We need a remote-controlled robot for the reactor face. Our own maintenance team will build it, two a year, for our own units. When a refuelling machine sticks on a pressure tube, nobody can go in. The robot has to drive in on wheels, raise a tool head on a mast and work the machine's manual drive from below. The operator sits at a console and sees only through cameras.

The drives hang 3 to 9.5 m above the floor. Each has a male half-inch square (12.7 mm) pointing down, which takes 108 N m. Round it is a coupling ring for three dogs, 44 mm inside and 54 outside, which takes 8 N m. A lever 10 mm thick stands 110 mm from the square's axis, at an angle that varies by 25 degrees either way. It is pushed up 50 mm with 150 N and turned up to 75 degrees each way. Allow for 10 kg on the tools.

The way in has 2 m of headroom, 1.25 m doors and 70 mm sills, and the floor falls up to 1 in 50. A speed of 0.25 m/s will do, and the mast should be up in two minutes. The driver can park within 50 mm of the right spot. Raised, the robot must stand a 100 N pull at the tools from any side. Our floor lift takes 500 kg. Supply is 48 V through a trailing cable, with a stop button on the robot and one on the console. Radiation kills electronics, so a dead controller mustn't strand it. If the supply dies, we must be able to wind the mast down in five minutes and tow it out. Keep parts and outside work under 150,000 euros a robot.

# The design

**What the height and the pull ask for**

My mass budget is 358 kg, but adding up platform, arms, wheels, mast and head gives about 410 kg. I use 410 kg, or 4.02 kN, for all loads. With the mast up I estimate the centre of mass at 2.6 m high and 205 mm ahead of the rear wheels' axle. A 100 N pull at 9.5 m makes 950 N m, and the weight resists with only 4020 × 0.205 = 824 N m. On its wheels alone the robot goes over backward.

A longer wheelbase would cure that, but would make a long vehicle to steer under the machine. I choose four swing arms of 634 mm, which point up on the way in and come down as outriggers. The rear tip wheels then stand about 860 mm behind the centre of mass. To the side the lever is 370 mm, which gives 1490 N m.

**Arms that also level and climb**

The floor's fall would lean a 9.5 m mast too far, so each arm has its own drive. Turned 25 degrees below level, an arm lifts its pivot 634 × sin 25° + 93 − 200 = 161 mm. Levelling takes about 40 mm of that.

Lifting on all four arms needs 4020 / 4 × 0.625 = 630 N m each. A 200 W motor with a ratio of 3200 to 1 has power to spare. The strain wave reducer allows 586 N m on average and 841 at peak, so lifting is for short moves. If the weight rests on two diagonal arms, each sees 1260 N m, inside the 1530 N m momentary rating but well past the average. I limit the drives to 840 N m, so they can't lift from that stance.

A 400 mm tyre needs a grip of about 1.2 to climb a 70 mm sill by itself, more than I count on. The tip wheels are therefore driven too, by a chain inside each arm. The wheel axle passes through the hollow reducer, so in front arm and tyre share one line, and the platform stays about 890 mm wide. The 30 to 14 sprockets match the tip wheel's rim speed to the tyre's.

**Steering without scrub**

With four tyres, turning drags the rear pair sideways: about 1600 N at 0.51 m. Each side would then need some 210 N m, against the drive's rated 140. Omni wheels at the rear roll sideways instead. One 400 W gearmotor a side drives the front axle, and chains take the power to the rear axle and down to the omni wheel. At 80 degrees a second the tyres run at 0.28 m/s.

**Eight stages under two metres**

The lowered tool stands at 2744 mm, so the mast must add 6756 mm. Headroom leaves moving rails of 1170 mm. Eight stages of 845 mm give 6760 and keep 325 mm of overlap. Seven would need 965 mm each and cut the guide rollers' spacing from 264 to about 144 mm, which multiplies their load by 1.8.

Closed tubes would twist less, but each of the nine would need its own section. I use two rows of nine open rails, all from one aluminium extrusion, joined at the sides by shear plates. The cost aim settles this: one die serves 18 rails. Mass settles the metal: a moving rail weighs about 5.6 kg as sawn, and the same section in steel would add some 190 kg and break the 500 kg limit.

**One screw, fourteen chains**

A motor in every stage would mean eight drives to feed and carry. Instead a screw lifts the first stage, and leaf chains pass the motion on. The first stage feels each mass times its stage number: 15.5 kg × 36 + 59 kg × 8 = 1030 kg, or 10.1 kN. I rate the lift at 12 kN.

The Tr 28 × 5 screw needs about 400 W at 150 rpm, and the worm gear brings that to some 570 W of the motor's 600. The first stage rises at 12.5 mm/s, so full height takes 68 s. Buckling of the screw's 22.5 mm core comes at about 34 kN, against a 16 kN limit. The most loaded chains carry 4.2 kN each, about a fifth of their breaking load.

The screw's 3.6 degree lead holds the mast without a brake. For a dead supply, a tube leads a long hexagon bit from a port in the rear belly to the motor's tail. Winding down takes 845 / 5 × 20 = 3380 turns, under three minutes at 1200 rpm, with a battery lifting the brake.

**Folding and aiming the head**

On the mast sits a bed with two profile rails, a ball screw and a carriage that runs 307 mm forward and 101 mm back. The head hinges on it. Run forward, the head folds through 180 degrees and hangs before the mast. Even with its 28 kg at half its length, it needs 123 N m; the gearmotor and a 2 to 1 gear pair give up to 340.

A cross slide would add mass at the top, so the arms do that job: half a degree of roll moves the raised tool 83 mm.

**Three tools on one head**

The ram's gearmotor gives 108 N m through a hollow spindle, with a laser shining up through it for aiming. The dogs turn on a tube round the spindle with 10 N m. The lever fork stands 110 mm away on a turret that swings 30 degrees each way. It pushes 200 N over 60 mm and turns 90 degrees each way.

**Electronics in radiation**

Two identical controller boards sit in a 4 mm lead box, and a board of relays hands over between them or jogs the amplifiers with neither. That much lead stops only about a fifth of hard gamma, so I rely on the relays rather than the box. A separate relay board lets the mast rise only with all arms down and the platform within 1 degree of level.

Two flat cables climb the mast in spans over sheaves, so their lengths never change. A clamp on the deck takes the tether's pull.

**Making two a year**

Plates are cut by laser, blocks milled, shafts turned, and skirts and collars made from sheet. Besides the extrusion die, the main special tool is the form for the ABS cover. Reducers, gearmotors, bearings, chains, tyres, amplifiers and cameras are bought.

**Assembly and service**

The side plates get their drives and are joined by cross members. Deck, lift drive and belly follow, and then the nested mast is lowered over the screw. Electrics and covers come next, then arms, wheels, erector and head. The main and branch fuses are reached through a hatch; for more, the cover slides up the mast.

**Check against the brief**

- Height: met, but at the top only with the arms' help. The socket's rim reaches 9504 mm, so the arms must lift the platform for it to go over a square at 9.5 m. After levelling they have 161 − 40 = 121 mm left for that.
- Square, 108 N m: met, 108 N m rated, 216 at peak, and a 12.85 mm socket. Coupling: torque met, 10 N m against 8. Lever: force, stroke and angles met, as above. The buyer must still give the width and height of the ring's slots, and the lever's height. The fork ends 44 mm under the socket's rim and the dogs 79 mm. The dogs narrow from 14 mm outside to an edge inside, so they must get flanks that fit the slots.
- 10 kg on the tools: not shown yet. On top of the 1030 kg they count 10 × 8 = 80 kg, which makes 10.9 kN of the lift's 12; friction in guides and sheaves has still to be added.
- Headroom: met on the flat, where hard parts reach 1905 mm and the cable arch 1990. Over a sill the arch, at 1990 + 70 = 2060 mm, can brush the lintel. It must run 70 mm lower; to be tested with the fold.
- Doors: met, about 1.1 m over the stalk cameras.
- Sills: clearance met, 86 mm at the lowest plate; climbing to be tested. The 260 mm omni wheels would need a grip of 1.9 by themselves, so the rear arms must lift them over.
- Floor fall and parking error: the arms and the carriage have the travel. Levelling while two diagonal arms carry most of the weight fails, at 1260 N m against 840. The two light arms must first press down until all four share it; to be tested. At 3 m an error of 50 mm to the side takes almost 1 degree of roll, right at the interlock's limit, so there the driver may have to park again. The level contact must open at 1.2 degrees instead, leaving 4020 × (0.370 − 0.054) = 1270 N m against the pull. With 12.85 − 12.7 = 0.15 mm of play, the socket binds on the square at 0.95 degrees after 0.15 / tan 0.95° = 9 mm, so it needs a joint that gives; to be tested.
- Speed and lifting time: met, 0.28 m/s and 68 s.
- 100 N pull: tipping met by calculation, 1270 N m against 950 even at 1.2 degrees; to be tested. The load on the mast's guide rollers and the arms' brakes must first be worked out.
- Mass: met at about 410 kg, though over my budget.
- 48 V and stop buttons: met on the robot, where the button drops two contactors in series. The console's button acts on the same contactors through the tether, but the console is still to be built.
- Dead controller: met by the spare and the relays. The amplifiers stand outside the lead box, and their radiation life is to be tested, at a dose that the buyer must state.
- Winding down: under three minutes by calculation; to be tested. Someone must crouch behind the robot, under a raised mast. A 48 V battery on a second lead, with stop and control lines of its own in case the tether is cut, must let the lift motor lower it from afar.
- Towing out: missed. The battery lifts only the brakes of wheels and lift. With the supply dead the head stays upright at 2.74 m, too high for the way out until it is taken off. The arms stay down too, and their small tip wheels may not take a 70 mm sill. The 48 V battery on the second lead must first fold the head, raise the arms and free the wheels. The towing slots are in the nose, so the tail must get its own, with a line hooked on before the robot goes in; a tow over a sill is then to be tested.
- Camera view: one camera in the nose and four round the tools; to be tested. None looks back, so reversing is blind: the tail needs one.
- Cost: not costed; parts and outside work must be priced against the 150,000 euros before release. The shared extrusion, single lift motor and bought gearing serve it.

The weak spot is the open mast. I estimate that 100 N moves the raised tool up to about 100 mm, and that 108 N m winds it up by 4 degrees. The operator has to steer onto the square by camera.

None of the changes named above is in the model below yet; all of them hold up its release.

design.py (build123d, millimetres) builds the pieces and their assembly, and ends with product, the parts list, where each made piece names the folder of its shop programs. Its other words: bodies: what moves as one, the first standing still; joins: how the copies of a body hold; joints: a tree, each at 0 in the pose drawn; stops: copies that meet at the end of a range; couples: gears, screws, belts and cables; rolls: how it runs on the floor; cables: drawn only; order: each copy with the way it comes from, and how far; show: about six seconds of the product at work; along: threaded on before the wire is fixed; yearly: how many are made in a year; spec: the ratings, loads, sizes and flows of such a product; drives: what moves each axis; tools: tool points with their payload; tolerances: datums, sizes and fits that matter, by piece. Part 1 of 7:

FILE: design.py
"""KAEROT/m3: a wheeled robot with four swing arms, an eight-stage chain mast, an erector and a five-axis tool head."""
import contextlib
import functools
import math
from collections import defaultdict

from build123d import *


# ---------------------------------------------------------------- standards
PITCH = {3: 0.5, 4: 0.7, 5: 0.8, 6: 1, 8: 1.25, 10: 1.5}  # ISO 261, coarse
CLEAR = {3: 3.4, 4: 4.5, 5: 5.5, 6: 6.6, 8: 9, 10: 11}  # ISO 273, medium
CAP_HEAD = {3: 5.5, 4: 7, 5: 8.5, 6: 10, 8: 13, 10: 16}  # ISO 4762
COUNTERBORE = {3: 6.5, 4: 8, 5: 10, 6: 11, 8: 14, 10: 18}
BUTTON_HEAD = {3: 5.7, 4: 7.6, 5: 9.5, 6: 10.5, 8: 14}  # ISO 7380
SUNK_HEAD = 2.24  # ISO 10642, times the thread
KEYS = {5: (5, 3, 2.3), 6: (6, 3.5, 2.8), 8: (7, 4, 3.3)}  # DIN 6885, by width: height, depth in the shaft, depth in the hub
BEARINGS = {"608": (8, 22, 7), "6004": (20, 42, 12), "6006": (30, 55, 13), "6204": (20, 47, 14), "NKI15": (15, 27, 16), "6805": (25, 37, 7), "6807": (35, 47, 7)}  # bore, outside, width
RING_FIT = 0.01  # the interference of a bearing's ring: k5 on the shaft, N7 in the seat
SEATS = {size: (bore + RING_FIT, outside - RING_FIT, width) for size, (bore, outside, width) in BEARINGS.items()}
CHAINS = {"08B": (12.7, 8.51, 7.75, 17, 11.8, 7.2)}  # ISO 606: pitch, roller, inside, over pins, plate, tooth
SLIP, GLUE_GAP = 0.04, 0.25  # on the diameter: sliding fit, and the play in drawn tube
LEAD_IN, BACKLASH = 0.5, 0.15
PIN_OVER, PIN_FIT = 0.01, 0.02  # a pin is m6, and the hole that keeps it is reamed under size
LARGE_WASHER_M4, TOOTHED_WASHER_M4 = (4.3, 12, 1), (4.3, 8, 1)  # ISO 7093, DIN 6798
RIVET_NUT, GROMMET_LIP = (6, 9, 1, 8.7, 4.5), (2, 2)  # M4: body, head, its height, depth as set, thread; a grommet's width and thickness round its hole

# ---------------------------------------------------------------- chassis
MID_Y = 10  # the middle of chassis and mast
HALF_W, PLATE_T, PLATE_LOW, PLATE_KNEE, PLATE_TOP = 255, 15, 110, 290, 390
HALF_IN = HALF_W - PLATE_T
HALF_L, HALF_KEEL = 525, 388
HOOK_Z, HOOK_DEEP, HOOK_W, HOOK_SLANT = 350, 46, 26, 50  # the towing slot in each side plate
AXLE_Z, FRONT_Y, REAR_Y = 200, -280, 259  # a side chain of 104 links runs with 1.5 of slack
BEAM_T, BEAM_H, BEAM_YS, BEAM_SCREW_PITCH = 20, 60, (-355, -95, 95, 355), 32  # cross members under the mast
BEAM_HOLE_D, BEAM_HOLE_XS = 25, (-200, -66, -33, 0, 33, 66, 200)  # lightening holes on their neutral axis
FRAME_DOWEL, FOOT_DOWEL_X = (8, 20), 95  # they square the frame and place the mast on it
SLIPPER, SLIPPER_R, SLIPPER_PUSH = (36, 24), 40, 19  # on the side chain: section, nose, and how far it bends a new chain
SLIPPER_SCREW_Z, SLIPPER_SCREW_PITCH, SLIPPER_STEP, SLIPPER_STEPS = 348, 18, 8, 5  # its last row of holes takes up 9.6 of wear
KEEL_H, KEEL_Y, KEEL_SCREW_X, KEEL_SCREW_PITCH = 31, 110, 150, 18  # cross members on the belly
BELLY_T, BELLY_R, RIB_T, RIB_W, RIB_HEAD_W = 2, 3, 12, 22, 58
BELLY_NOSE_SCREWS, BELLY_SLOPE_SCREWS = (22, 76), (28, 112, 196)  # down from the top edge, and from the knee
DECK_T, DECK_HOLE, DECK_HOLE_AT, DECK_WINDOW, DECK_WINDOW_X, DECK_WINDOW_Y = 4, 60, (-32, 450), (64, 230), 178, 225
DECK_Z = PLATE_TOP + DECK_T
STAY_T, STAY_SCREW_X = 12, 30  # the plate that takes the wheel gearmotors' torque

# ---------------------------------------------------------------- arm drives, measured out from the robot's middle plane
REDUCER_OD, REDUCER_FLANGE_T, REDUCER_BODY, REDUCER_DEPTH, REDUCER_PCD, REDUCER_BORE = 175, 14, 140, 40, 158, 46
REDUCER_OUT_D, REDUCER_OUT_Z, REDUCER_OUT_PCD, REDUCER_DOWEL_PCD, REDUCER_SHAFT = 118, 30, 96, 72, 55
REDUCER_SEAT, REDUCER_SCREWS, REDUCER_IN_SCREWS = REDUCER_BODY + 0.1, 12, 6
REDUCER_IN_D, REDUCER_IN_Z, REDUCER_IN_PCD, REDUCER_RATIO = 64, -48, 55, 160
ARM_MODULE, ARM_GEAR_N, ARM_PINION_N, ARM_GEAR_T, PILOT = 2, 60, 30, 12, 2
ARM_GEAR_C = ARM_MODULE * (ARM_GEAR_N + ARM_PINION_N) / 2
ARM_GEAR_S = HALF_W + REDUCER_IN_Z + PILOT - ARM_GEAR_T
ARM_PINION_HUB, ARM_PINION_L, ARM_GEAR_HOLES = 28, 24, (88, 8, 18)
CASE_S, CASE_FLOOR, CASE_R, CASE_LOBE_R, CASE_LOBE_WALL, CASE_TURN = 176, 15, 87, 42, 7, 20
CASE_SEAT, CASE_FLOAT = BEARINGS["6006"][1], 0.8  # H7, and deeper than the ring is wide: the axle's inner bearing floats, and the arm's locates it
SENSOR_L, SENSOR_GAP, SENSOR_HOLE = 60, 2, 8.2
# an arm's switches, from the pivot and up from level: it leaves "low" just past its lower limit, and "floor" as its tip wheel lands; it reaches "top" just past its upper limit
ARM_SENSORS = {"low": (142, 7.5), "high": (115, 75), "floor": (142, 25), "top": (142, 139.5)}
# gearmotors: diameter, length, boss, bolt circle, screw, shaft, shaft length
ARM_MOTOR = (62, 160, 32, 48, 5, 12, 45)
TURRET_MOTOR = (36, 135, 18, 28, 3, 8, 25)
LEVER_MOTOR = (28, 100, 14, 20, 3, 6, 22)
TRIM_MOTOR = (40, 125, 18, 32, 3, 14, 0)
BOSS_H, SHAFT_FLAT = 2.5, 1
# right-angle gearmotors: cube, hollow shaft, motor diameter, reach from the output, square of the screws
WHEEL_MOTOR, WHEEL_MOTOR_S = (90, 30, 80, 325, 64), 58
HEAD_MOTOR, HEAD_MOTOR_HUB = (86, 25, 76, 340, 64), 12

# ---------------------------------------------------------------- arms
ARM_L, ARM_ROOT_R, ARM_TIP_R, ARM_EDGE_R = 634, 88, 47, 6
FRONT_LEAN, REAR_LEAN, ARM_RANGE = 25, 22, (-15, 115)  # out from upright: as it stands, and its limits
ARM_S = HALF_W + REDUCER_OUT_Z - PILOT  # its inner face
ARM_T, LID_T, ARM_WALL, ARM_FLOOR, ARM_BOSS_R, ARM_BOSS_H = 40, 15, 7, 4, 58, 20  # inside
ARM_OUT_S = ARM_S + ARM_T + LID_T
PILLAR_W, PILLAR_XS, DOWEL_XS, ARM_RING_PCD, DOWEL, DOWEL_L = 16, (250, 410, 575), (266, 559), 153, 6, 16
DOWEL_SLOT = (DOWEL + 2, DOWEL + SLIP)  # for the second dowel of a pair, along the line of both
DRIVE_SLOT, DRIVE_PIN_OUT, DRIVE_PIN_PLAY = (10, 8.1), 9, 0.2  # in the arm, for the reducer's dowels
TENSIONER_X, TENSIONER_BOSS_R, TENSIONER_BOSS_H, BUTTON_D, BUTTON_FLATS, BUTTON_H = 160, 10, 12, 22, 19, 5
TENSIONER_THREAD, TENSIONER_DRILL = 10.5, (6.8, 13)  # for a bottoming tap, so that the drill's point stays inside the floor
CAM_D, CAM_THROW, CAM_FLANGE_D, CAM_TURN = 52, 12.5, 64, 120  # as set for a new chain; at 220 degrees it has taken up 13.2, more than a link
ROCKER_T, ROCKER_R, ROCKER_TAIL, ROCKER_KNOB_R = 12, 42, 104, 6  # the lever that the cam swings
ROCKER_SHOE_AT, ROCKER_SHOE_R, ROCKER_SHOE_T = (-68, 57), 20, 12  # the centre of its shoe's curve, from the cam
ARM_TEETH, TIP_TEETH, SIDE_TEETH, DROP_TEETH, OMNI_TEETH = 30, 14, 19, 21, 14  # the omni wheel keeps pace with the loaded tyre
ARM_CHAIN_S, SIDE_CHAIN_S, DROP_CHAIN_S = 312.5, 160, 362.5
AXLE_D, AXLE_COLLAR, TIP_SHAFT_D, TIP_COLLAR = 30, 37, 20, 26
AXLE_IN_S, AXLE_OUT_S, SLEEVE_S = CASE_S + CASE_FLOOR, ARM_S + 5, 325  # the collar between the bearings; where the seal's sleeve begins
SEAL = (45, 62, 8)
WASHER_D, WASHER_T = 40, 6
TIP_D, TIP_W, TIP_S, TIP_RIM_D, TIP_WEB, TIP_DISH_D, TIP_CAP_D, TIP_CROWN = 186, 44, 348, 152, 28, 130, 70, 8
TIP_CAP_PCD, TIP_CAP_N = 52, 4
ARM_DOWN = 90 + math.degrees(math.asin((AXLE_Z - TIP_D / 2) / ARM_L))  # where the tip wheels stand on the floor

# ---------------------------------------------------------------- wheels
TYRE_D, TYRE_W, TYRE_S, BEAD_D, RIM_D, RIM_W, TREAD_BARS = 400, 72, 385, 254, 274, 54, 36
WEB_S, WEB_T, HUB_PILOT, HUB_PCD, HUB_FLANGE_D, HUB_FLANGE_T, HUB_END_S = 386, 12, 50, 74, 98, 16, 413
HUB_CAP_D, HUB_CAP_WALL, HUB_CAP_T, VALVE_D, VALVE_L, VALVE_TURN = 100, 3, 8, 8, 26, 210
HUB_CAP_PCD, HUB_CAP_N, RIM_TURN = 62, 6, 90
OMNI_D, OMNI_S, OMNI_ROW, OMNI_ROLLERS, ROLLER_D, ROLLER_L, ROLLER_CORE_D = 260, 412, 16, 6, 36, 82, 12
OMNI_PIN, OMNI_PIN_L, OMNI_PLATE_T, OMNI_LUG_R, OMNI_PCD, OMNI_DISC_D = 8, 95, 10, 126, 160, 176
OMNI_CAP_D, OMNI_CAP_T, OMNI_CAP_RIM, OMNI_CAP_PCD = 146, 7, 3.5, 128
OMNI_HUB_D, OMNI_FLANGE_D, OMNI_FLANGE_T, OMNI_BOLT_PCD, OMNI_SPIGOT_D, OMNI_SPIGOT_H = 60, 98, 12, 80, 100, 3
ROLLER_AXIS_R = (OMNI_D - ROLLER_D) / 2
DROP, DROP_AHEAD, DROP_S, DROP_T = AXLE_Z - OMNI_D / 2, 33, 340, 13  # the omni wheel's axle, below and ahead of the rear axle, where a chain of 30 links has 1.4 to spare
DROP_C = math.hypot(DROP, DROP_AHEAD)
GUARD_RS, GUARD_WALL, GUARD_H = (52, 38), 4, 20  # the wall round the drop chain
DROP_SHOE, DROP_SHOE_R, DROP_SHOE_CORNER, DROP_SHOE_PILOT, DROP_SHOE_PLAY = (26, 18, 17), 16, 5, 10, 0.2  # it takes up the drop chain
DROP_SHOE_AT, DROP_SHOE_SCREW = (42, 33.5), (6, 35)  # along the line of centres, and from it to the nose, for a new chain; at 27 it has taken up 4.8
DROP_BOSS_W, DROP_BOSS_WALL = 32, (61, 73)  # the guard's boss for the shoe and its screw, from the line of centres
DROP_POSTS, POST_D = ((-105, -70), (-105, -22)), 24  # from the rear axle
STUB_D, STUB_HEAD, STUB_HEAD_T, STUB_SEAT, OMNI_BEARING_SS = 26, 44, 8, 4, (378, 424)
OMNI_SPROCKET_PCD, OMNI_NECK_D, OMNI_NECK_L, OMNI_BORE = 35, 44, 7, 27
SPRING_PIN = (4, 12, 0.8, 0.6)  # ISO 8752 as fitted: hole, length, wall, slit

# ---------------------------------------------------------------- mast
STAGES, STROKE, STAGE_PITCH, MAST_HALF, MAST_TOP, RAIL_LOW = 8, 845, 34, 332, 1650, 480
FOOT_T, FOOT_HALF_W, FOOT_HALF_L, FOOT_SCREW_X, FOOT_WINDOW, FOOT_WINDOW_Y = 15, 130, 372, 115, (190, 160), 195
BUFFER_D, BUFFER_X = 20, 78
FOOT_Z = DECK_Z + FOOT_T
RAIL_L, FIXED_RAIL_L = MAST_TOP - RAIL_LOW, MAST_TOP - FOOT_Z
# the rails' section: x across, y from the outer face toward the mast's middle
RAIL_HALF, EAR_X, EAR_END, LIP_X, TRACK_X, HOLLOW_X = 100, 92, 56, 90, 79, 75
RAIL_WEB, TRACK_FROM, TRACK_W, RAIL_BACK, FLUTE_X, FLUTE_W, FLUTE = 5, 4, 19.4, 29, 26, 3, 1
TRACK_STOCK, TRACK_FLARE = 0.4, (1.5, 5)  # left on the extrusion for milling, and the lead-in at a track's lower end
GUIDE_D, GUIDE_W, GUIDE_REACH, GUIDE_COLLAR, GUIDE_THROW, GUIDE_PLAY = 19, 11, 12, 10, 0.5, 0.02  # the rollers and the play they are set to
GUIDE_DROPS, ECCENTRIC_DROPS, PAD_DROPS, PAD_D, PAD_L, PAD_THREAD = (28, 292), (58, 272), (10, 311), 16, 12, 6  # down from the rail's top
GUIDE_Y = STAGE_PITCH + TRACK_FROM + GUIDE_D / 2 + GUIDE_PLAY
LEAF_H, LEAF_LINK, LEAF_PIN = 12, 4.5, 5  # leaf chain LH0822 of ISO 4347: plate, slot for its inner link, pin
SHEAVE_TREAD, SHEAVE_D, SHEAVE_W, SHEAVE_GROOVE, SHEAVE_HOLES = 64, 82, 16, 12, (46, 8, 10)  # the tread is five pitches, as ISO 4347 asks
SHEAVE_X, SHEAVE_SKEW, CHAIN_DROP = -20, 35, 76  # it stands aslant in the web, so that it fits between the next two rails
SHEAVE_R, SHEAVE_SEAT, SHEAVE_JOURNAL = (SHEAVE_TREAD + LEAF_H) / 2, SEATS["NKI15"][1], BEARINGS["NKI15"][0] - RING_FIT  # M7 for the ring that turns and g6 for the one that stands, so the needles keep their play
SHEAVE_AXLE_ENDS = (14, 16)  # the axle is pressed into the block's cheeks only
SHEAVE_BLOCK, SHEAVE_BLOCK_ZS, SHEAVE_SLOT, SHEAVE_WINDOW = (50, 26), (-54, 16), 16.5, (61, 46)  # the window's width and its height over the axle
TAB_XS, TAB_T, TAB_L, TAB_SCREW_XS, WINDOW_CORNER = (-23, 8), 7, 18, (-15, 0), 3  # the block's tab on the web
ANCHOR_W, ANCHOR_HEAD, ANCHOR_ZS, ANCHOR_SCREWS, ANCHOR_DROP, ANCHOR_DOWEL = 20, (13, 14), (-52, -8, LEAF_H / 2), (16, 44), 150, (10, 20)  # from its pin; the cheeks end under half a pitch above it
LUG_W, LUG_TOE, LUG_LEG, LUG_SCREWS, CHAIN_BOLT = 32, 16, 9, (22, 52), (-36, 12, 26, 32)  # the bolt's end, neck, pin and top, from the rail's end
ANCHOR_X, BOLT_X = (round(SHEAVE_X + i * SHEAVE_R * math.cos(math.radians(SHEAVE_SKEW)), 1) for i in (-1, 1))
ANCHOR_Y, BOLT_Y = (round(RAIL_WEB / 2 + i * (STAGE_PITCH - SHEAVE_R * math.sin(math.radians(SHEAVE_SKEW))), 1) for i in (1, -1))  # on the rail outside, and on the one that is lifted
MAST_CABLE_D, MAST_CABLE_W, CABLE_X, CABLE_DROP = 3.5, 16, 48, 181  # flat cables, one on each row of rails
CABLE_TREAD, CABLE_SHEAVE_D, CABLE_SHEAVE_W, CABLE_WINDOW = 52, 60, 20, (22, 63)  # they bend at eight thicknesses, and the window's edge keeps them in
PIN_D, PIN_L, PIN_END_T, PIN_SCREW_X = 16, 50, 4, 18
CABLE_CLEAT, CABLE_CLEAT_PITCH, CABLE_CLEAT_RISES, CABLE_SQUEEZE = (36, 12, 6), 26, (20, 40), 0.2  # outside and inside, from a rail's lower end
# Shear plates at both ends of each stage join its front and rear rail into one frame. They stand on feet, the outer stages' on higher ones, so that they pass one another.
EAR_HOLE_Y, TIE_T, TIE_EDGE, TIE_SCREW_IN, TIE_GRIP, TIE_DOWEL_DEEP, TIE_CORNER = 36, 3, 9, 26, 4, 7, 4
TIE_LOW, TIE_H, TIE_PITCH, TIE_TIERS, TIE_FEET = 482, 104, 108, 4, (15, 10, 10, 10, 5, 5, 5, 5)
TOP_TIE_LOWS, TOP_TIE_H, TOP_TIE_FEET, TOP_TIE_CROTCH = (1458, 1536), 96, (25, 20, 20, 15, 15, 10, 10), 11  # even stages and odd ones; behind the first
NUT_WINDOW, TIE_APRON = 19, (90, 17)  # a socket reaches the eccentric roller's nut through the window
YOKE_T, YOKE_LOW, YOKE_BEAM_H, YOKE_BEAM_W, YOKE_SCREW_PITCH = 8, 434, 40, 70, 23
YOKE_WINDOW_D, YOKE_WINDOW_PITCH, YOKE_WINDOWS, YOKE_WINDOW_Z = 60, 88, 5, 90
YOKE_X = RAIL_HALF + TIE_FEET[0] - YOKE_T
SHOE_W, SHOE_T, SHOE_H, SHOE_SCREW_X, SHOE_SCREW_ZS, SHOE_FOOT_Y, SHOE_DOWEL_AT = 58, 40, 62, 18, (16, 48), 30, (22, 10)
MAST_CABLE_HOLE, MAST_CABLE_Z, FIXED_CLEAT_Z = 25, 115, 215
CORNER_LEG, CORNER_T, CORNER_LOW, CORNER_TOP, CORNER_SCREW_X, CORNER_PITCH, CORNER_SCREWS = 45, 4, 417, 1635, 84, 125, 9
CORNER_Z, CORNER_BOLT_RISE = (CORNER_LOW + CORNER_TOP) / 2, 542
BRACE_X, BRACE_T, BRACE_TOP, BRACE_HALF, BRACE_EDGE, BRACE_SPINE, BRACE_LOW = 122, 4, 1517, 328, 36, 56, 420
CHEVRON_APEX, CHEVRON_PITCH, CHEVRON_BAR, CHEVRON_SLOPE, CHEVRON_N, WINDOW_R = 1525, 131, 36, 37, 8, 5
BRACE_SCREW_Y, BRACE_SCREW_RISES, BRACE_BAND = 312, (-464, -CORNER_PITCH, CORNER_PITCH, 464), 56
MAST_SENSOR_ZS, MAST_SENSOR_L = (RAIL_LOW + 2, RAIL_LOW + STROKE - 3), 30  # in a fixed rail's ear, behind the brace: they see the first stage's lower end pass
COLLAR_SCREW_Z, COLLAR_SCREW_YS = CORNER_Z - CORNER_PITCH, (-133, 0, 133)
BAND_HALF, BAND_ROW_Z, BAND_HOLE_D, BAND_HOLE_PITCH, BAND_HOLES = 287, 1597, 16, 44, 5
TIE_EYE_D, TIE_EYE_T, TIE_EYE_BORE, TIE_EYE_AT, CLEAT_Y, CLEAT_SIZE, CLEAT_PITCH = 48, 6, 20, (220, 1608), 156, (56, 18, 3), 32
SCREW_D, SCREW_LEAD, SCREW_JOURNAL, SCREW_END_D, SCREW_END_L = 28, 5, 20, 17, 50  # Tr 28 x 5 of ISO 2904: at 3.6 degrees of lead it holds the mast without the brake
NUT_28 = (40, 51, 62, 10, 48, 51, 6)  # flange nuts: body, length, flange, flange thickness, over flats, bolt circle, screw
NUT_12, NUT_HOLE_TURNS = (24, 40, 40, 10, 30, 32, 4), (0, 45, 135, 180, 225, 315)
THRUST_D, THRUST_LOW, THRUST_FLANGE_D, THRUST_FLANGE_T, THRUST_PCD, THRUST_MOTOR_PCD = 78, 320, 116, 8, 98, 62
TAPER = (20, 47, 15.25, 14, 12)  # 30204: bore, outside, width, inner ring, outer ring
TAPER_Z, CUP_FIT, RADIAL_Z, LOCK_NUT_T, LOCK_NUT_D = 399, 0.04, 332, 9.5, 32
WORM_BOX, WORM_OFFSET, WORM_DROP, WORM_MOTOR_D, WORM_REACH, CRANK_PORT_D = (122, 100, 78), 40, 48, 90, 280, 25
WORM_HUB_D, WORM_HUB_IN, WORM_END_PLAY = 36, 14, 0.1  # the hollow shaft's shoulders, which locate it in the gear's case
CRANK_COLLAR, CRANK_HEX, CRANK_GUIDE = (22, 18), (8, 12), (16, 13, 210)  # on the motor's tail: its collar, the socket in its shaft, and the tube that leads a long bit there

# ---------------------------------------------------------------- erector
CAP_HALF_W, CAP_H, TENON_HALF, TENON_H, CAP_BORE, CAP_BORE_Y, CAP_PORT, CAP_PORT_Z = 59, 85, 30, 55, 28, 30, 24, 42
CAP_SCREW_X, CAP_SCREW_DROP = 20, 15
CAP_HALF_L = MAST_HALF - STAGES * STAGE_PITCH
JUNCTION, JUNCTION_SCREW_X = (70, 36, 56), 44
NECK_D, NECK_H, NECK_PCD, NECK_SPIGOT, NECK_SPIGOT_H = 112, 31, 84, 50, 3
BED_Z, BED_H, BED_HALF, BED_FRONT, BED_REAR, BED_EDGE_R = MAST_TOP + CAP_H + NECK_H, 38, 87, -385, 175, 8
BED_FLOOR, BED_ROOM, BED_END_T, BED_END_H, BED_END_SCREW_X, BED_END_SCREW_ZS = 6, 56, 12, 46, 72, (11, 23)
BED_L, BED_Y = BED_REAR - BED_FRONT - 2 * BED_END_T, (BED_FRONT + BED_REAR) / 2
SLIDE_X, SLIDE_W, SLIDE_H, SLIDE_L, SLIDE_PITCH, SLIDE_SCREWS, SLIDE_FIRST = 70, 15, 10, 534, 40, 14, 7  # size 15 miniature rails with long blocks
BLOCK, BLOCK_SCREWS, BLOCK_YS = (32, 58.8, 16), (25, 25), (-37, 33)
TRIM_RANGE = [BED_FRONT + BED_END_T + BLOCK[1] / 2 - BLOCK_YS[0], BED_REAR - BED_END_T - BLOCK[1] / 2 - BLOCK_YS[1]]
TRIM_AXIS, TRIM_SCREW_D, TRIM_LEAD, TRIM_JOURNAL = 24, 12, 4, 8
TRIM_END_PLAY = 0.5  # of the screw's shoulders between its two bearings
NUT_BLOCK_W, NUT_BLOCK_L, NUT_BLOCK_Y, NUT_BLOCK_SCREW_X = 44, 25, -8, 14
CARRIAGE_Z, CARRIAGE_T, CARRIAGE_FRONT, CARRIAGE_REAR, CARRIAGE_WING, WING_FRONT, WING_REAR = BED_Z + BED_H + BLOCK[2], 10, -70, 216, 116, -14, 125
CARRIAGE_TOP = CARRIAGE_Z + CARRIAGE_T
HINGE_Y, HINGE_Z, HINGE_D, HINGE_R, HINGE_BUSH, HINGE_PIN_X, HINGE_CAP = -103, 1850, 25, 22, (25, 32, 18, 39, 2), 28, (34, 6)
CHEEK_X, CHEEK_T, CHEEK_R, CHEEK_FOOT, CHEEK_END, CHEEK_SCREW_YS = 56, 16, 24, 12, 118, (*BLOCK_YS, 106)
CHEEK_DOWEL_YS = (-2, 86)  # they put the two bushes in line
HINGE_COLLAR_D, HINGE_PLAY, HINGE_GAP = 33, 0.3, 0.5  # the collars' end play between the bushes, and the gap outside each cheek
FOLD_MODULE, FOLD_GEAR_N, FOLD_PINION_N, FOLD_GEAR_X, FOLD_GEAR_T, FOLD_HUB_D = 2.5, 34, 17, 92, 24, 40
FOLD_C, FOLD_DIP = FOLD_MODULE * (FOLD_GEAR_N + FOLD_PINION_N) / 2, 6 * 360 / FOLD_GEAR_N  # the pinion, behind and under the hinge
FOLD_ROOM_R, FOLD_ROOM_W, FOLD_WALL, FOLD_FLOOR, FOLD_LID_T, FOLD_BUSH = 47, 80, 8, 12, 2, (25, 28, 12)  # the gears' case
FOLD_SCREW_X, FOLD_SCREW_YS, FOLD_PIN_X, FOLD_RANGE = 104, (0, 22, 44), 81, 180
STOP_D, STOP_Y = 20, 100  # the pad that the upright head lies on
STALK_AT, STALK_D, STALK_SWEEP, STALK_DIP, STALK_L, STALK_GRIP, STALK_FOOT = (100, 92), 18, 30, 6, 410, 28, (40, 42, 28)
CAMERA_W, CAMERA_L, CAMERA_TILT, CLAMP, CLAMP_SCREW_X = 48, 130, 27, (96, 36, 36), 76
CAMERA_PIN, CAMERA_PIN_AT = (4, 12), 13  # behind the screw, it sets the aim

# ---------------------------------------------------------------- tool head
RAM_Y, LEVER_OFFSET = -23, 110
HEAD_HALF, HEAD_WALL, HEAD_FRONT, HEAD_STEP_Y, HEAD_REAR = 53, 5, -125, 115, 380
HEAD_IN = HEAD_HALF - HEAD_WALL
HEAD_LOW, BASE_TOP, HEAD_DECK_Z, HEAD_DECK_T, HEAD_TOP, HEAD_END_T, TRAY_T, TRAY_R = 1836, 1880, 1972, 12, 1998, 10, 2, 2
HEAD_DECK_TOP, HEAD_DECK_BORE, HEAD_LEAD_HOLE, HEAD_LEAD_Y, BASE_POCKET = HEAD_DECK_Z + HEAD_DECK_T, 44, 20, 345, 20
BASE_SCREW_YS, BASE_SCREW_Z, DECK_SCREW_YS, END_SCREW_ZS, TRAY_SCREW_X = (-30, 34, 98), 1868, (-60, 60, 200, 340), (1900, 1950), 30
SWIVEL, SWIVEL_SCREWS = (35, 95, 15, 45, 83, 66), 8  # crossed roller bearing: bore, outside, width, inner and outer bolt circle, race
TURRET_MODULE, SWING_N, COUPLING_N, TURRET_PINION_N, TURRET_GEAR_T, TURRET_PINION_HUB, TURRET_PINION_L = 1.5, 68, 56, 18, 8, 18, 18
SWING_C, COUPLING_C = (TURRET_MODULE * (n + TURRET_PINION_N) / 2 for n in (SWING_N, COUPLING_N))
SWING_TURN, COUPLING_TURN, SWING_RANGE = 16 * 360 / SWING_N, 124, 30  # where the two motors stand round the ram
TURRET_Z, TURRET_FLOOR, TURRET_H, TURRET_LID_H, TURRET_FRONT, TURRET_REAR, TURRET_CORNER = 2009, 12, 35, 28, 56, 156, 22
TURRET_WALL, TURRET_FOOT_D, MOTOR_SEAT_T, COLUMN_SEAT, TURRET_SCREWS, TURRET_PORT = 6, 56, 6, 18, ((38, -41), (36, 143)), 10
TURRET_LID_Z = TURRET_Z + TURRET_H
TURRET_TOP = TURRET_LID_Z + TURRET_LID_H
COLUMN_Z = TURRET_TOP - COLUMN_SEAT
RAM_COLUMN, RAM_COLUMN_TOP, SLEEVE_D, SLEEVE_TOP, SPIGOT_L = (50, 42), 2450, 54, 2605, 20
LEVER_COLUMN, LEVER_COLUMN_TOP, LEVER_CAP_TOP = (42, 38), 2584, 2650
SPINDLE, SPINDLE_LOW, SPINDLE_TOP, SPINDLE_FLATS, SPINDLE_RELIEF, SPINDLE_KEY = (25, 13), 1882, 2693, 20, 0.3, (50, 1925)
COUPLING_TUBE, COUPLING_LOW, COUPLING_TOP, COUPLING_HUB_D = (35, 29), 2023, 2630, 46
CROWN_H, CROWN_DOGS, DOG_W, DOG_H, DOG_BORE, CROWN_BUSH = 60, 3, 12, 12, 44, (25, 28, 11.5, 35, 1.5)
SOCKET_D, SOCKET_Z, RAM_TIP, SOCKET_SQUARE, SOCKET_CORNER, SOCKET_BORE = 42, 2668, 2744, 12.85, 0.8, 12  # the female half-inch square of ISO 1174, for a male of 12.7 at most
LASER_D, LASER_L = 10, 52
ACTUATOR_D, ACTUATOR_L, ACTUATOR_SCREW_X, ROD_D, ROD_OUT, LEVER_STROKE = 34, 290, 11, 16, 20, 60
CARRIER_L, CARRIER_RIM, CARRIER_FOOT, CARRIER_ROOF, CARRIER_PLAY, GUIDE_SCREW_Z, CARRIER_PORT_Z, LEVER_ROD_D = 154, 12, 32, 6, 0.3, 22, 40, 12
LEAD_SLEEVE = (3.2, 8, 4)  # round the lever motor's lead: bore, outside, length
CARRIER_Z = TURRET_Z + TURRET_FLOOR + ACTUATOR_L + ROD_OUT
LEVER_MOTOR_Z = CARRIER_Z + CARRIER_L - CARRIER_ROOF
FORK_D, FORK_Z, FORK_H, FORK_GAP, FORK_SEAT, LEVER_BUSH = 30, 2656, 44, 12, 15, (12, 14, 15, 20, 1)
BRIDGE_Z, BRIDGE_T, BRIDGE_RIM, POST_X, POST_TOP, CAMERA_POST_D = 2586, 16, 6, 53, 2421, 22
CAMERA_FOOT_T, CAMERA_SPIGOT, CAMERA_SPIGOT_L = 4, 14, 13
SIDE_CAMERA, SIDE_CAMERA_TILT, BRACKET_T, BRACKET_SCREW_X = (-100, 2640), 56, 4, 22
HEAD_DRIVER, HEAD_DRIVER_Y, HEAD_VENT, HEAD_VENT_Z = (92, 130, 46), 245, (58, 5), 1957
TURRET_ARCH, ACTUATOR_ARCH = 36, 85  # the leads' loops over the driver, which pay out what the turret's swing takes
LEAD_CLEAT, LEAD_CLEAT_WINDOW, LEAD_CLEAT_X, LEAD_CLEAT_Y, LEAD_D = (64, 16, 16), 44, 66, 180, 10  # the cleats and the cables of the head

# ---------------------------------------------------------------- covers and nose camera
BODY_HALF, NOSE_Y, TAIL_Y, BODY_R = 264, -595, 755, 75
RIM_Z, RIM_SLOPE, COVER_DRAFT, COVER_WALL, SHOULDER_R, CREASE_R, RIM_GAP = 450, 5, 4, 3, 24, 12, 0.3
COVER_L = (TAIL_Y - NOSE_Y) / math.cos(math.radians(RIM_SLOPE))
COVER_CREST, CREST_R = ((-640, 574), (-150, 748), (800, 856)), 1500
SCOOP_Z, SCOOP_LEAN, SCOOP_FROM, SCOOP_TO, SCOOP_FRONT_SLANT, SCOOP_REAR_SLANT, SCOOP_R = 132, 10, 490, 900, 30, 20, 20
MAST_WINDOW, COVER_SCREW_YS, COVER_SCREW_Z, PLUG_AT, PLUG_D = (272, 720), (-10, 570), 622, (196, 70), 12
HATCH, HATCH_Y, HATCH_LAP, HATCH_T = (384, 216), 546, 24, 2  # over the electrics, behind the mast
HANDLE_AT, HANDLE_PITCH, HANDLE_D, HANDLE_H, HANDLE_R = (150, -38), 88, 10, 42, 22
LAMP_X, LAMP_Z, LAMP_D, LAMP_HOLE, LAMP_DEEP = 150, 50, 80, 70, 45
SKIRT_T, SKIRT_JOINTS, SKIRT_CLEAT, SKIRT_CLEAT_YS, SKIRT_SCREW_PITCH = 2, (-280, 440), (22, 60, 16), (-440, -280, 60, 440, 512), 40
STRAP_W, STRAP_T, STRAP_R, STRAP_FOOT, STRAP_SCREW, STRAP_TOP = 40, 4, 5, 36, (24, 11), 9
COLLAR_TOP, COLLAR_BAND, COLLAR_T, COLLAR_R, COLLAR_GAP = 912, 22, 1.5, 2, 3
COLLAR_SIDE_LEAN, COLLAR_FRONT_LEAN, COLLAR_REAR_LEAN = 15, 17, 35
SIGN_H, SIGN_T, SIGN_HALF = 72, 2, 120
DOME_Y, DOME_SEAT_Z, DOME_SEAT_R, DOME_SEAT_LEAN, DOME_SEAT_BLEND = -505, 576, 90, 15, 6
RING_D, RING_H, RING_PCD, RING_WALL, RING_FLOOR, RING_SPIGOT, RING_SLOT_R, RING_SLOT_W, NOSE_HOLE = 164, 25, 150, 14, 4, 5, 48, 10, 120
PAN_T, PAN_GAP, DOME_R, DOME_Z, DOME_HALF, DOME_WALL = 8, 1, 98, 690, 84, 3
PAN_Z = DOME_SEAT_Z + RING_H + PAN_GAP
VISOR_W, VISOR_T, VISOR_R, VISOR_FROM, VISOR_TO, VISOR_LEDGE = 68, 2, 92, -30, 74, 4
PAN_RANGE, TILT_RANGE = 90, [-20, 45]
SMALL_WORM, SMALL_WORM_SCREWS, SMALL_WORM_SHAFT = (46, 32, 25), ((-26, -11), (-26, 11), (8, -11), (8, 11)), (6, 30)
TILT_POST_X, TILT_POST, CRADLE, EYE = 44, (44, 8), (23, 36, 24), (40, 64, 40)

# ---------------------------------------------------------------- electrics
BOARD, BOARD_R, BOARD_T, BOARD_SCREWS, STANDOFF_H = (140, 100), 3, 1.6, (128, 88), 25
FIELD_SOCKETS, HARNESS_XS = ((-20, -28), (-4, -28), (12, -28), (31, -28)), (-24, 24)  # on the relay board: tilt sensor, camera, pan and tilt motor; the two controllers
PORT_LEAD_XS = (-26, -19, -13, -8.5, -4, 0.5, 5, 10, 15, 20, 25)  # the leads, side by side in the shield's notch
INTERLOCK_AT, SHORT_STANDOFF_H, INTERLOCK_PLUG_XS = (75, 465), 12, (-50, -34, -20, 2, 34)  # under the deck; its plugs: supply, lift, wheels, front arms, rear arms
ARM_SOCKET_PITCH, ARM_SOCKET_YS, MAST_SOCKETS, LEVEL_SOCKET = 13, (26, 38), ((-48, -26), (-35, -26)), (-22, -26)  # a row for the front arms' switches and one for the rear arms'
SHIELD_AT, SHIELD_IN, LEAD_T, HOOD_T, HOOD_R, HOOD_FOOT, HOOD_PORT = (-95, 625), (176, 136, 108), 4, 1.5, 1.5, 20, (60, 24)
SERVO, SERVO_XS, SERVO_Y = (36, 130, 100), (58, 102, 146, 190), 620
CONVERTER, CONVERTER_XS, CONVERTER_Y = (56, 90, 34), (-165, -95), 455
CONTACTOR, CONTACTOR_XS, FUSE, FUSE_X, BRANCH_FUSES_X, POWER_Y = (45, 60, 70), (74, 125), (36, 70, 44), 24, 172, 478
SAFETY_RELAY, SAFETY_RELAY_AT, EARTH_AT = (23, 90, 100), (208, 466), (-22, 520)
TILT_SENSOR, TILT_SENSOR_AT, UNIT_LUG, DECK_RUN_X = (44, 50, 24), (110, -440), 12, 234
TETHER_AT, TETHER_D, GLAND_M, GLAND_FLATS, MAIN_LEAD_D = (FUSE_X, 418), 21, 32, 36, 7
TETHER_CLAMP, TETHER_CLAMP_Y, TETHER_CLAMP_PITCH, TETHER_SQUEEZE = (64, 36), 718, 44, 0.6
STOP_BUTTON_AT, STOP_BUTTON_HOLE, RELEASE_AT, RELEASE_M = (-120, 500), 22.3, (120, 530), 16


# ================================================================ features
UP, DOWN, PX, MX, PY, MY = (0, 0, 1), (0, 0, -1), (1, 0, 0), (-1, 0, 0), (0, 1, 0), (0, -1, 0)
ABOVE, BELOW = (Align.CENTER, Align.CENTER, Align.MIN), (Align.CENTER, Align.CENTER, Align.MAX)
CUT, BOTH, FLIP = Mode.SUBTRACT, (-1, 1), Rot(180, 0, 0)
sin, cos, tan = (lambda a, f=f: f(math.radians(a)) for f in (math.sin, math.cos, math.tan))


def at(x=0, y=0, z=0, way=UP, x_dir=None):
    """A place whose z points along `way`."""
    return Plane((x, y, z), x_dir=x_dir or (PX if abs(way[0]) < 0.5 else PY), z_dir=way).location


def on(points, z, way=UP):
    return [at(x, y, z, way) for x, y in points]


def polar(r, angle):
    return r * cos(angle), r * sin(angle)


def ring(circle, n, start=0):
    return [polar(circle / 2, start + 360 * k / n) for k in range(n)]


def row_of(n, pitch):
    return [pitch * (k - (n - 1) / 2) for k in range(n)]


def corners(w, l):
    return [(i * w / 2, j * l / 2) for i in BOTH for j in BOTH]


def outline(*points):
    """A face through (x, y) points; a third number chamfers that corner, or rounds it if it is negative."""
    flat = [p[:2] for p in points]
    turn = sum(a[0] * b[1] - b[0] * a[1] for a, b in zip(flat, flat[1:] + flat[:1]))
    face = Face(Wire.make_polygon(flat if turn > 0 else flat[::-1]))
    for x, y, size in (p for p in points if len(p) == 3):
        corner = [face.vertices().sort_by_distance((x, y, 0))[0]]
        face = face.chamfer_2d(size, size, corner) if size > 0 else face.fillet_2d(-size, corner)
    return face


def spun(*points, mode=Mode.ADD):
    """Revolves the half section through (radius, z) points about z."""
    revolve(outline(*points).rotate(Axis.X, 90), Axis.Z, mode=mode)


def tube(outside, bore, z0, z1, edge=0, mode=Mode.ADD):
    broken = (edge,) if edge else ()
    inner = broken if bore else ()
    spun((bore / 2, z0, *inner), (outside / 2, z0, *broken), (outside / 2, z1, *broken), (bore / 2, z1, *inner), mode=mode)


def slab(x0, x1, y0, y1, z0, z1, mode=Mode.ADD):
    with Locations(((x0 + x1) / 2, (y0 + y1) / 2, (z0 + z1) / 2)):
        Box(abs(x1 - x0), abs(y1 - y0), abs(z1 - z0), mode=mode)


def egg(r0, r1, length):
    """The outline round two circles, at the origin and at x = length."""
    lean = math.degrees(math.asin((r0 - r1) / length))
    a, b = polar(r0, 90 - lean), (length + r1 * sin(lean), r1 * cos(lean))
    c, d = (b[0], -b[1]), (a[0], -a[1])
    return Face(Wire([Edge.make_three_point_arc(a, (-r0, 0), d), Edge.make_line(d, c), Edge.make_three_point_arc(c, (length + r1, 0), b), Edge.make_line(b, a)]))


def holes(places, d, depth):
    with Locations(*places):
        Cylinder(d / 2, depth, align=BELOW, mode=CUT)


def seat(places, d, depth, lead=LEAD_IN):
    """A bore that something slides or is pressed into, with its lead-in."""
    holes(places, d, depth)
    with Locations(*places):
        Cone(d / 2 - lead, d / 2 + lead, 2 * lead, align=BELOW, mode=CUT)


def tapped(places, m, depth, blind=True):
    """Threads, plain at the major diameter; a blind one is drilled three pitches deeper."""
    holes(places, m, depth)
    if blind:
        holes(places, round(m - PITCH[m] + 0.01, 1), depth + 3 * PITCH[m])


def counterbored(places, m, depth, sink):
    holes(places, CLEAR[m], depth)
    holes(places, COUNTERBORE[m], sink)


def countersunk(places, m, depth):
    holes(places, CLEAR[m], depth)
    with Locations(*places):
        Cone(m / 2, SUNK_HEAD * m / 2, (SUNK_HEAD - 1) * m / 2, align=BELOW, mode=CUT)


def slots(places, length, w, depth):
    """Each along the x of its place."""
    with Locations(*places):
        Box(length - w, w, depth, align=BELOW, mode=CUT)
        with Locations(((length - w) / 2, 0), ((w - length) / 2, 0)):
            Cylinder(w / 2, depth, align=BELOW, mode=CUT)


def keyseat(d, w, length, z, sides=(1,)):
    """For a DIN 6885 A key at +x of a shaft, or one on each side; z is its middle."""
    with Locations(*[at(i * (d / 2 - KEYS[w][1]), 0, z, (i, 0, 0)) for i in sides]):
        Box(w, length - w, w, align=ABOVE, mode=CUT)
        with Locations((0, (length - w) / 2), (0, (w - length) / 2)):
            Cylinder(w / 2, w, align=ABOVE, mode=CUT)


def keyway(d, w, z0, z1, sides=(1,)):
    for i in sides:
        slab(0, i * (d / 2 + KEYS[w][2]), -w / 2, w / 2, z0, z1, CUT)


@functools.cache
def teeth(module, n):
    """The outline of an involute spur gear, 20 degrees, with a tooth on +x."""
    pitch = module * n / 2
    base, tip, root = pitch * cos(20), pitch + module, pitch - 1.25 * module
    involute = lambda r: math.tan(math.acos(base / r)) - math.acos(base / r)
    half = lambda r: math.degrees(math.pi / 2 / n - BACKLASH / 2 / pitch + involute(pitch) - involute(max(r, base)))
    low = max(base, root)
    radii = [low + (tip - low) * (k / 4) ** 1.4 for k in range(5)]
    edges = []
    for k in range(n):
        a, b = 360 * k / n, 360 * (k + 1) / n
        rise, fall = [polar(r, a - half(r)) for r in radii], [polar(r, a + half(r)) for r in radii[::-1]]
        edges += [Edge.make_spline([Vector(p) for p in rise]), Edge.make_three_point_arc(rise[-1], polar(tip, a), fall[0]), Edge.make_spline([Vector(p) for p in fall])]
        floor = polar(root, a + half(low)), polar(root, (a + b) / 2), polar(root, b - half(low))
        edges.append(Edge.make_three_point_arc(*floor))
        if low > root:
            edges += [Edge.make_line(fall[-1], floor[0]), Edge.make_line(floor[2], polar(low, b - half(low)))]
    return Face(Wire(edges))


def toothed(module, n, z0, z1):
    extrude(teeth(module, n).moved(Pos(0, 0, z0)), z1 - z0, UP)


def bend(plane, y, x0, x1, radius, angle, thick):
    """Bends sheet that lies on `plane` at its edge y, toward +z or, with a negative angle, toward -z. Gives the plane of what follows."""
    pivot = Vector(0, y, radius + thick if angle > 0 else -radius)
    edge = Face(Wire.make_polygon([(x0, y, 0), (x1, y, 0), (x1, y, thick), (x0, y, thick)]))
    add(Solid.revolve(edge, abs(angle), Axis(pivot, PX if angle > 0 else MX)).moved(plane.location))
    return Plane(plane.location * Pos(pivot) * Rot(angle, 0, 0) * Pos(0, y - pivot.Y, -pivot.Z))


def sheet(plane, face, thick, mode=Mode.ADD):
    extrude(face.moved(plane.location), thick, plane.z_dir, mode=mode)


def rectangle(x0, x1, y0, y1, radius=0):
    return outline(*[(x, y, -radius) if radius else (x, y) for x, y in ((x0, y0), (x1, y0), (x1, y1), (x0, y1))])


# ================================================================ standard parts
def make_screw(standard, m, length):
    """ISO 4762, 7380, 10642 or 4026; the underside of the head, or the top of a countersunk or set screw, lies on z = 0."""
    tip = [(0, -length), (m / 2, -length, min(0.12 * m, 0.6))]
    with BuildPart() as screw:
        if standard == "ISO4762":
            top = m
            spun(*tip, (m / 2, 0), (CAP_HEAD[m] / 2, 0), (CAP_HEAD[m] / 2, top, m / 10), (0, top))
        elif standard == "ISO7380":
            top, r = 0.55 * m, BUTTON_HEAD[m] / 2
            spun(*tip, (m / 2, 0), (r, 0), (r, 0.15 * top), (0.8 * r, 0.62 * top), (0.42 * r, top), (0, top))
        elif standard == "ISO10642":
            top = 0
            spun(*tip, (m / 2, (1 - SUNK_HEAD) * m / 2), (SUNK_HEAD * m / 2, 0), (0, 0))
        else:
            top = 0
            spun(*tip, (m / 2, 0), (0, 0))
        with BuildSketch(Plane.XY.offset(top)):
            RegularPolygon((0.4 if standard == "ISO4762" else 0.25 if standard == "ISO4026" else 0.3) * m, 6, major_radius=False)
        extrude(amount=-0.4 * m, mode=CUT)
    return screw.part


def make_spring_pin():
    d, length, wall, slit = SPRING_PIN
    with BuildPart() as pin:
        spun((d / 2 - wall, 0), (d / 2, 0, wall / 2), (d / 2, length, wall / 2), (d / 2 - wall, length))
        slab(0, d, -slit / 2, slit / 2, 0, length, CUT)
    return pin.part


def make_pin(d, length):
    with BuildPart() as pin:
        tube(d, 0, 0, length, 0.15 * d)
    return pin.part


def make_key(w, length):
    """Lies along z about the origin, its back on x = 0."""
    with BuildPart() as key:
        with BuildSketch(Plane.YZ):
            SlotOverall(length, w, rotation=90)
        extrude(amount=KEYS[w][0])
    return key.part


def make_bearing_ring(size, inner):
    bore, outside, width = BEARINGS[size]
    race = bore + 0.32 * (outside - bore)
    with BuildPart() as part:
        if inner:
            tube(race, bore, 0, width)
        else:
            tube(outside, race + 0.2, 0.3, width - 0.3)
            tube(outside, outside - 0.25 * (outside - bore), 0, width)
    return part.part


def make_bush(bore, outside, length, flange=0, flange_t=0):
    """A plain bush; it goes down from z = 0, where its flange seats."""
    with BuildPart() as bush:
        tube(outside, bore + 0.04, flange_t - length, flange_t, min(LEAD_IN, (outside - bore) / 8))
        if flange:
            tube(flange, bore + 0.04, 0, flange_t)
    return bush.part


def make_washer(bore, outside, thickness):
    with BuildPart() as washer:
        tube(outside, bore, 0, thickness)
    return washer.part


def make_nut(height, collar=0):
    """M8: ISO 4035, or with the collar of its nylon insert ISO 7040."""
    with BuildPart() as nut:
        with BuildSketch():
            RegularPolygon(6.5, 6, major_radius=False)
        extrude(amount=height)
        if collar:
            spun((0, height), (6.1, height), (5.2, height + collar), (0, height + collar))
        Hole(4)
    return nut.part


def make_grommet(hole, panel):
    """The panel lies under z = 0."""
    r, (lip, t) = hole / 2, GROMMET_LIP
    with BuildPart() as grommet:
        spun((r - lip, t, -1), (r + lip, t, -1), (r + lip, 0), (r, 0), (r, -panel), (r + lip, -panel), (r + lip, -panel - t, -1), (r - lip, -panel - t, -1))
    return grommet.part

def make_seal():
    bore, outside, width = SEAL
    with BuildPart() as seal:
        spun((outside / 2, 0, 0.5), (outside / 2, width), (bore / 2 + 1, width), (bore / 2, 2), (bore / 2 + 3, 1), (bore / 2 + 3, width - 2), (outside / 2 - 2, width - 2), (outside / 2 - 2, 0))
    return seal.part


def make_circlip():
    """DIN 471, 20 x 1.2."""
    with BuildPart() as clip:
        with BuildSketch():
            with Locations((-0.6, 0)):
                Circle(11.8)
            with Locations((11.5, 0)):
                RectangleRounded(5, 10, 1.5)
            Circle(9.5, mode=CUT)
            with Locations((12, 0)):
                Rectangle(8, 2, mode=CUT)
        extrude(amount=1.2)
    return clip.part


def pitch_radius(size, n):
    return CHAINS[size][0] / 2 / sin(180 / n)


def make_sprocket(size, n, bore, key=0, below=0, above=0):
    """Bored, faced and given two keyways to order; the teeth are centred on z = 0, and the hub's ends bear on inner rings only."""
    pitch, roller, _, _, _, width = CHAINS[size]
    r = pitch_radius(size, n)
    with BuildPart() as wheel:
        with BuildSketch(Plane.XY.offset(-width / 2)):
            Circle(r + 0.2 * pitch)
            with PolarLocations(r, n):
                Circle(0.51 * roller, mode=CUT)
        extrude(amount=width)
        if key:
            tube(1.5 * bore + 1, 0, min(1 - below, -width / 2), max(above - 1, width / 2))
            tube(1.25 * bore + 1, 0, -below, above)
            keyway(bore, key, -below, above, BOTH)
        else:
            countersunk(on(ring(OMNI_SPROCKET_PCD, 4), -width / 2, DOWN), 4, width)
            holes(on(ring(OMNI_SPROCKET_PCD, 4, 45), width / 2), SPRING_PIN[0], width)
        Hole(bore / 2)
    return wheel.part


def make_chain(size, n0, n1, span, shoe=None):
    """A closed roller chain round sprockets at the origin and at x = span; a shoe, as (x, y, radius), presses its run at +y in. Its links are drawn as two bands."""
    # the rollers that lie between the teeth are left out
    pitch, roller, inside, width, plate, _ = CHAINS[size]
    wheels = [(Vector(0, 0), pitch_radius(size, n0)), (Vector(span, 0), pitch_radius(size, n1)), *([(Vector(shoe[:2]), -shoe[2] - plate / 2)] if shoe else [])]
    runs = [(a, b, math.degrees(math.atan2(b[0].Y - a[0].Y, b[0].X - a[0].X) - math.asin((b[1] - a[1]) / (b[0] - a[0]).length))) for a, b in zip(wheels, wheels[1:] + wheels[:1])]
    spot = lambda wheel, course, out=0: wheel[0] + Vector(polar(wheel[1] + out, course - 90))
    free = lambda r: math.sqrt((r + 0.2 * pitch + roller / 2) ** 2 - r * r) + 1 if r > 0 else pitch / 2

    def loop(out):
        edges = []
        for (a, b, course), (_, _, onward) in zip(runs, runs[1:] + runs[:1]):
            turn = (onward - course) % 360 - 360 * (b[1] < 0)
            edges += [Edge.make_line(spot(a, course, out), spot(b, course, out)), Edge.make_three_point_arc(*(spot(b, course + k * turn / 2, out) for k in range(3)))]
        return Face(Wire(edges))

    with BuildPart() as chain:
        with BuildSketch(Plane.XY.offset(inside / 2), Plane.XY.offset(-width / 2 + 1)):
            add(loop(plate / 2))
            add(loop(-plate / 2), mode=CUT)
        extrude(amount=(width - inside) / 2 - 1)
        for a, b, course in runs:
            room = (spot(b, course) - spot(a, course)).length - free(a[1]) - free(b[1])
            if room > 0:
                with Locations(*[spot(a, course) + Vector(polar(free(a[1]) + pitch * k, course)) for k in range(int(room / pitch) + 1)]):
                    Cylinder(roller / 2, width)
    return chain.part


def make_gearmotor(d, length, boss, circle, screw, shaft, reach):
    """Planetary gear, motor and encoder, from the flange on z = 0 down."""
    with BuildPart() as case:
        gear = -0.35 * length
        spun((0, BOSS_H), (boss / 2, BOSS_H), (boss / 2, 0), (d / 2, 0, 0.4), (d / 2, gear), (d / 2 - 0.6, gear), (d / 2 - 0.6, gear - 1), (d / 2, gear - 1), (d / 2, 16 - length),
             (0.44 * d, 16 - length), (0.44 * d, -length, 1), (0, -length))
        holes([at(z=BOSS_H)], shaft + 0.2, 20)
        holes(on(ring(circle, 4, 45), 0), screw, 2.5 * screw)
    return case.part


def make_gearmotor_shaft(d, length, boss, circle, screw, shaft, reach):
    with BuildPart() as part:
        tube(shaft, 0, -17, reach or BOSS_H, 0.4)
        if reach:
            slab(shaft / 2 - SHAFT_FLAT, shaft, -shaft, shaft, 5, reach, CUT)
        else:  # a bored output with a flat, for the end of a ball screw
            sheet(Plane.XY.offset(-14), flatted(TRIM_JOURNAL, SHAFT_FLAT), 20, CUT)
    return part.part


def flatted(d, flat):
    """The section of a shaft with a flat at +x."""
    x = d / 2 - flat
    y = math.sqrt(d * d / 4 - x * x)
    return Face(Wire([Edge.make_three_point_arc((x, y), (-d / 2, 0), (x, -y)), Edge.make_line((x, -y), (x, y))]))


def make_angle_motor(cube, bore, d, reach, square):
    """Bevel stage, planetary gear, motor, brake and encoder along +x; the hollow output stands on z."""
    with BuildPart() as case:
        Box(cube, cube, cube, align=ABOVE)
        chamfer(case.edges().filter_by(Axis.Z), 3)
        with Locations(at(0, 0, cube / 2, PX)):
            for size, start, end in ((d, cube / 2, 0.4 * reach), (d - 3, 0.4 * reach, reach - 55), (d, reach - 55, reach - 20), (d - 14, reach - 20, reach)):
                with Locations((0, 0, start)):
                    Cylinder(size / 2, end - start, align=ABOVE)
        Hole(bore / 2 + 7.6)
        holes(on(corners(square, square), 0, DOWN), 6, 14)
        holes([at(i * square / 2, j * cube / 2, cube / 2, (0, j, 0)) for i in BOTH for j in BOTH], 8, 16)
    return case.part


def make_angle_motor_output(cube, bore, hub):
    with BuildPart() as part:
        tube(bore + 15, bore, 0.5, cube + hub, 0.3)
        keyway(bore, 8, 0, cube + hub)
        if hub == HEAD_MOTOR_HUB:
            holes([at(-bore / 2 - 7.5, 0, cube + hub / 2, MX)], 6, 10)
    return part.part


def nut_holes(circle, turn=0):
    return [polar(circle / 2, turn + a) for a in NUT_HOLE_TURNS]


def make_flange_nut(body, length, flange, flange_t, flats, circle, screw, d):
    """The flange's upper face, on z = 0, seats on the product; the body points up through it."""
    with BuildPart() as nut:
        tube(flange, 0, -flange_t, 0)
        slab(-flange, flange, -flats / 2, flats / 2, -flange_t, 0, Mode.INTERSECT)
        tube(body - 0.02, 0, 0, length - flange_t)
        Hole(d / 2 + 0.1)
        holes(on(nut_holes(circle), 0), CLEAR[screw], flange_t)
    return nut.part


def make_proximity_switch(length):
    """M8 x 1; its sensing face lies on z = 0."""
    with BuildPart() as switch:
        spun((0, 0), (4, 0, 0.5), (4, 8 - length), (3.3, 8 - length), (3.3, -length), (0, -length))
    return switch.part


# ================================================================ chassis
SLOPE = math.degrees(math.atan2(HALF_L - HALF_KEEL, PLATE_KNEE - PLATE_LOW))  # of the nose, from upright
SLOPE_L = (PLATE_KNEE - PLATE_LOW) / cos(SLOPE)
PIVOTS = ((FRONT_Y, -1), (REAR_Y, 1))  # each with the way that points off the robot


def down_slope(run, inset):
    """A point of the nose, from the chassis' middle: `run` down from the knee, `inset` under the skin."""
    return HALF_L - run * sin(SLOPE) - inset * cos(SLOPE), PLATE_KNEE - run * cos(SLOPE) + inset * sin(SLOPE)


def about_pivot(y, out, r, angle):
    return y + out * r * cos(angle), AXLE_Z + r * sin(angle)


RIB_SCREWS = [(HALF_L - 44, PLATE_TOP - 14), down_slope(70, 13), down_slope(160, 13)]
BEAM_SCREW_ZS = [PLATE_TOP - BEAM_H / 2 + i * BEAM_SCREW_PITCH / 2 for i in BOTH]
KEEL_SCREW_ZS = [PLATE_LOW + BELLY_T + KEEL_H / 2 + i * KEEL_SCREW_PITCH / 2 for i in BOTH]
SKIRT_CLEAT_X = HALF_W - PLATE_T / 2
SLIPPER_Y, SLIPPER_SCREW_XS = MID_Y + BEAM_YS[2] - (BEAM_T + SLIPPER[1]) / 2, [i * SLIPPER_SCREW_PITCH / 2 for i in BOTH]
SLIPPER_NOSE_Z = round(AXLE_Z + pitch_radius("08B", SIDE_TEETH) + CHAINS["08B"][4] / 2 - SLIPPER_PUSH + SLIPPER_R, 1)  # the centre of its curve


def make_side_plate():
    """Its x is the robot's y, its y the height. Left and right are the same piece."""
    with BuildPart() as plate:
        with BuildSketch():
            add(outline(*[(MID_Y + i * u, z, -3) for i in BOTH for u, z in ((HALF_L, PLATE_TOP), (HALF_L, PLATE_KNEE), (HALF_KEEL, PLATE_LOW))[::i]]))
            with Locations(Location((MID_Y - HALF_L, HOOK_Z), -HOOK_SLANT)):
                SlotCenterToCenter(2 * HOOK_DEEP - HOOK_W, HOOK_W, mode=CUT)
        extrude(amount=PLATE_T)
        holes(on([(y, AXLE_Z) for y, _ in PIVOTS], PLATE_T), REDUCER_SEAT, PLATE_T)
        reducer = [about_pivot(y, out, REDUCER_PCD / 2, CASE_TURN + 360 * k / REDUCER_SCREWS) for k in range(REDUCER_SCREWS) for y, out in PIVOTS]
        tapped(on(reducer[:2], PLATE_T), 6, PLATE_T, False)  # over the pinions, where the gear case has no wall
        holes(on(reducer[2:], PLATE_T), CLEAR[6], PLATE_T)
        beams = [(MID_Y + y, z) for y in BEAM_YS for z in BEAM_SCREW_ZS]
        holes(on(beams + [(REAR_Y + y, AXLE_Z + z) for y, z in DROP_POSTS], PLATE_T), CLEAR[8], PLATE_T)
        dowels = [(MID_Y + y, PLATE_TOP - BEAM_H / 2) for y in BEAM_YS]
        seat(on(dowels, PLATE_T) + on(dowels, 0, DOWN), FRAME_DOWEL[0], PLATE_T)
        holes(on([(MID_Y + i * u, z) for i in BOTH for u, z in RIB_SCREWS + [(KEEL_Y, z) for z in KEEL_SCREW_ZS]], PLATE_T), CLEAR[6], PLATE_T)
        tapped(on([about_pivot(y, out, *spot) for y, out in PIVOTS for spot in ARM_SENSORS.values()], PLATE_T), 8, PLATE_T, False)  # M8 x 1
        tapped([at(y, PLATE_TOP, PLATE_T / 2, PY) for y in SKIRT_CLEAT_YS], 6, 12)
    return plate.part


def make_cross_member():
    with BuildPart() as beam:
        Box(2 * HALF_IN, BEAM_T, BEAM_H)
        tapped([at(i * HALF_IN, 0, j * BEAM_SCREW_PITCH / 2, (i, 0, 0)) for i in BOTH for j in BOTH], 8, 18)
        tapped(on([(i * FOOT_SCREW_X, 0) for i in BOTH], BEAM_H / 2), 8, 19)
        holes([at(i * HALF_IN, way=(i, 0, 0)) for i in BOTH] + [at(FOOT_DOWEL_X, 0, BEAM_H / 2)], FRAME_DOWEL[0], FRAME_DOWEL[1] / 2 + 1)
        tapped([at(i * SIDE_CHAIN_S + x, -BEAM_T / 2, SLIPPER_SCREW_Z - PLATE_TOP + BEAM_H / 2, MY) for i in BOTH for x in SLIPPER_SCREW_XS], 6, BEAM_T, False)
        holes([at(x, -BEAM_T / 2, 0, MY) for x in BEAM_HOLE_XS], BEAM_HOLE_D, BEAM_T)
    return beam.part
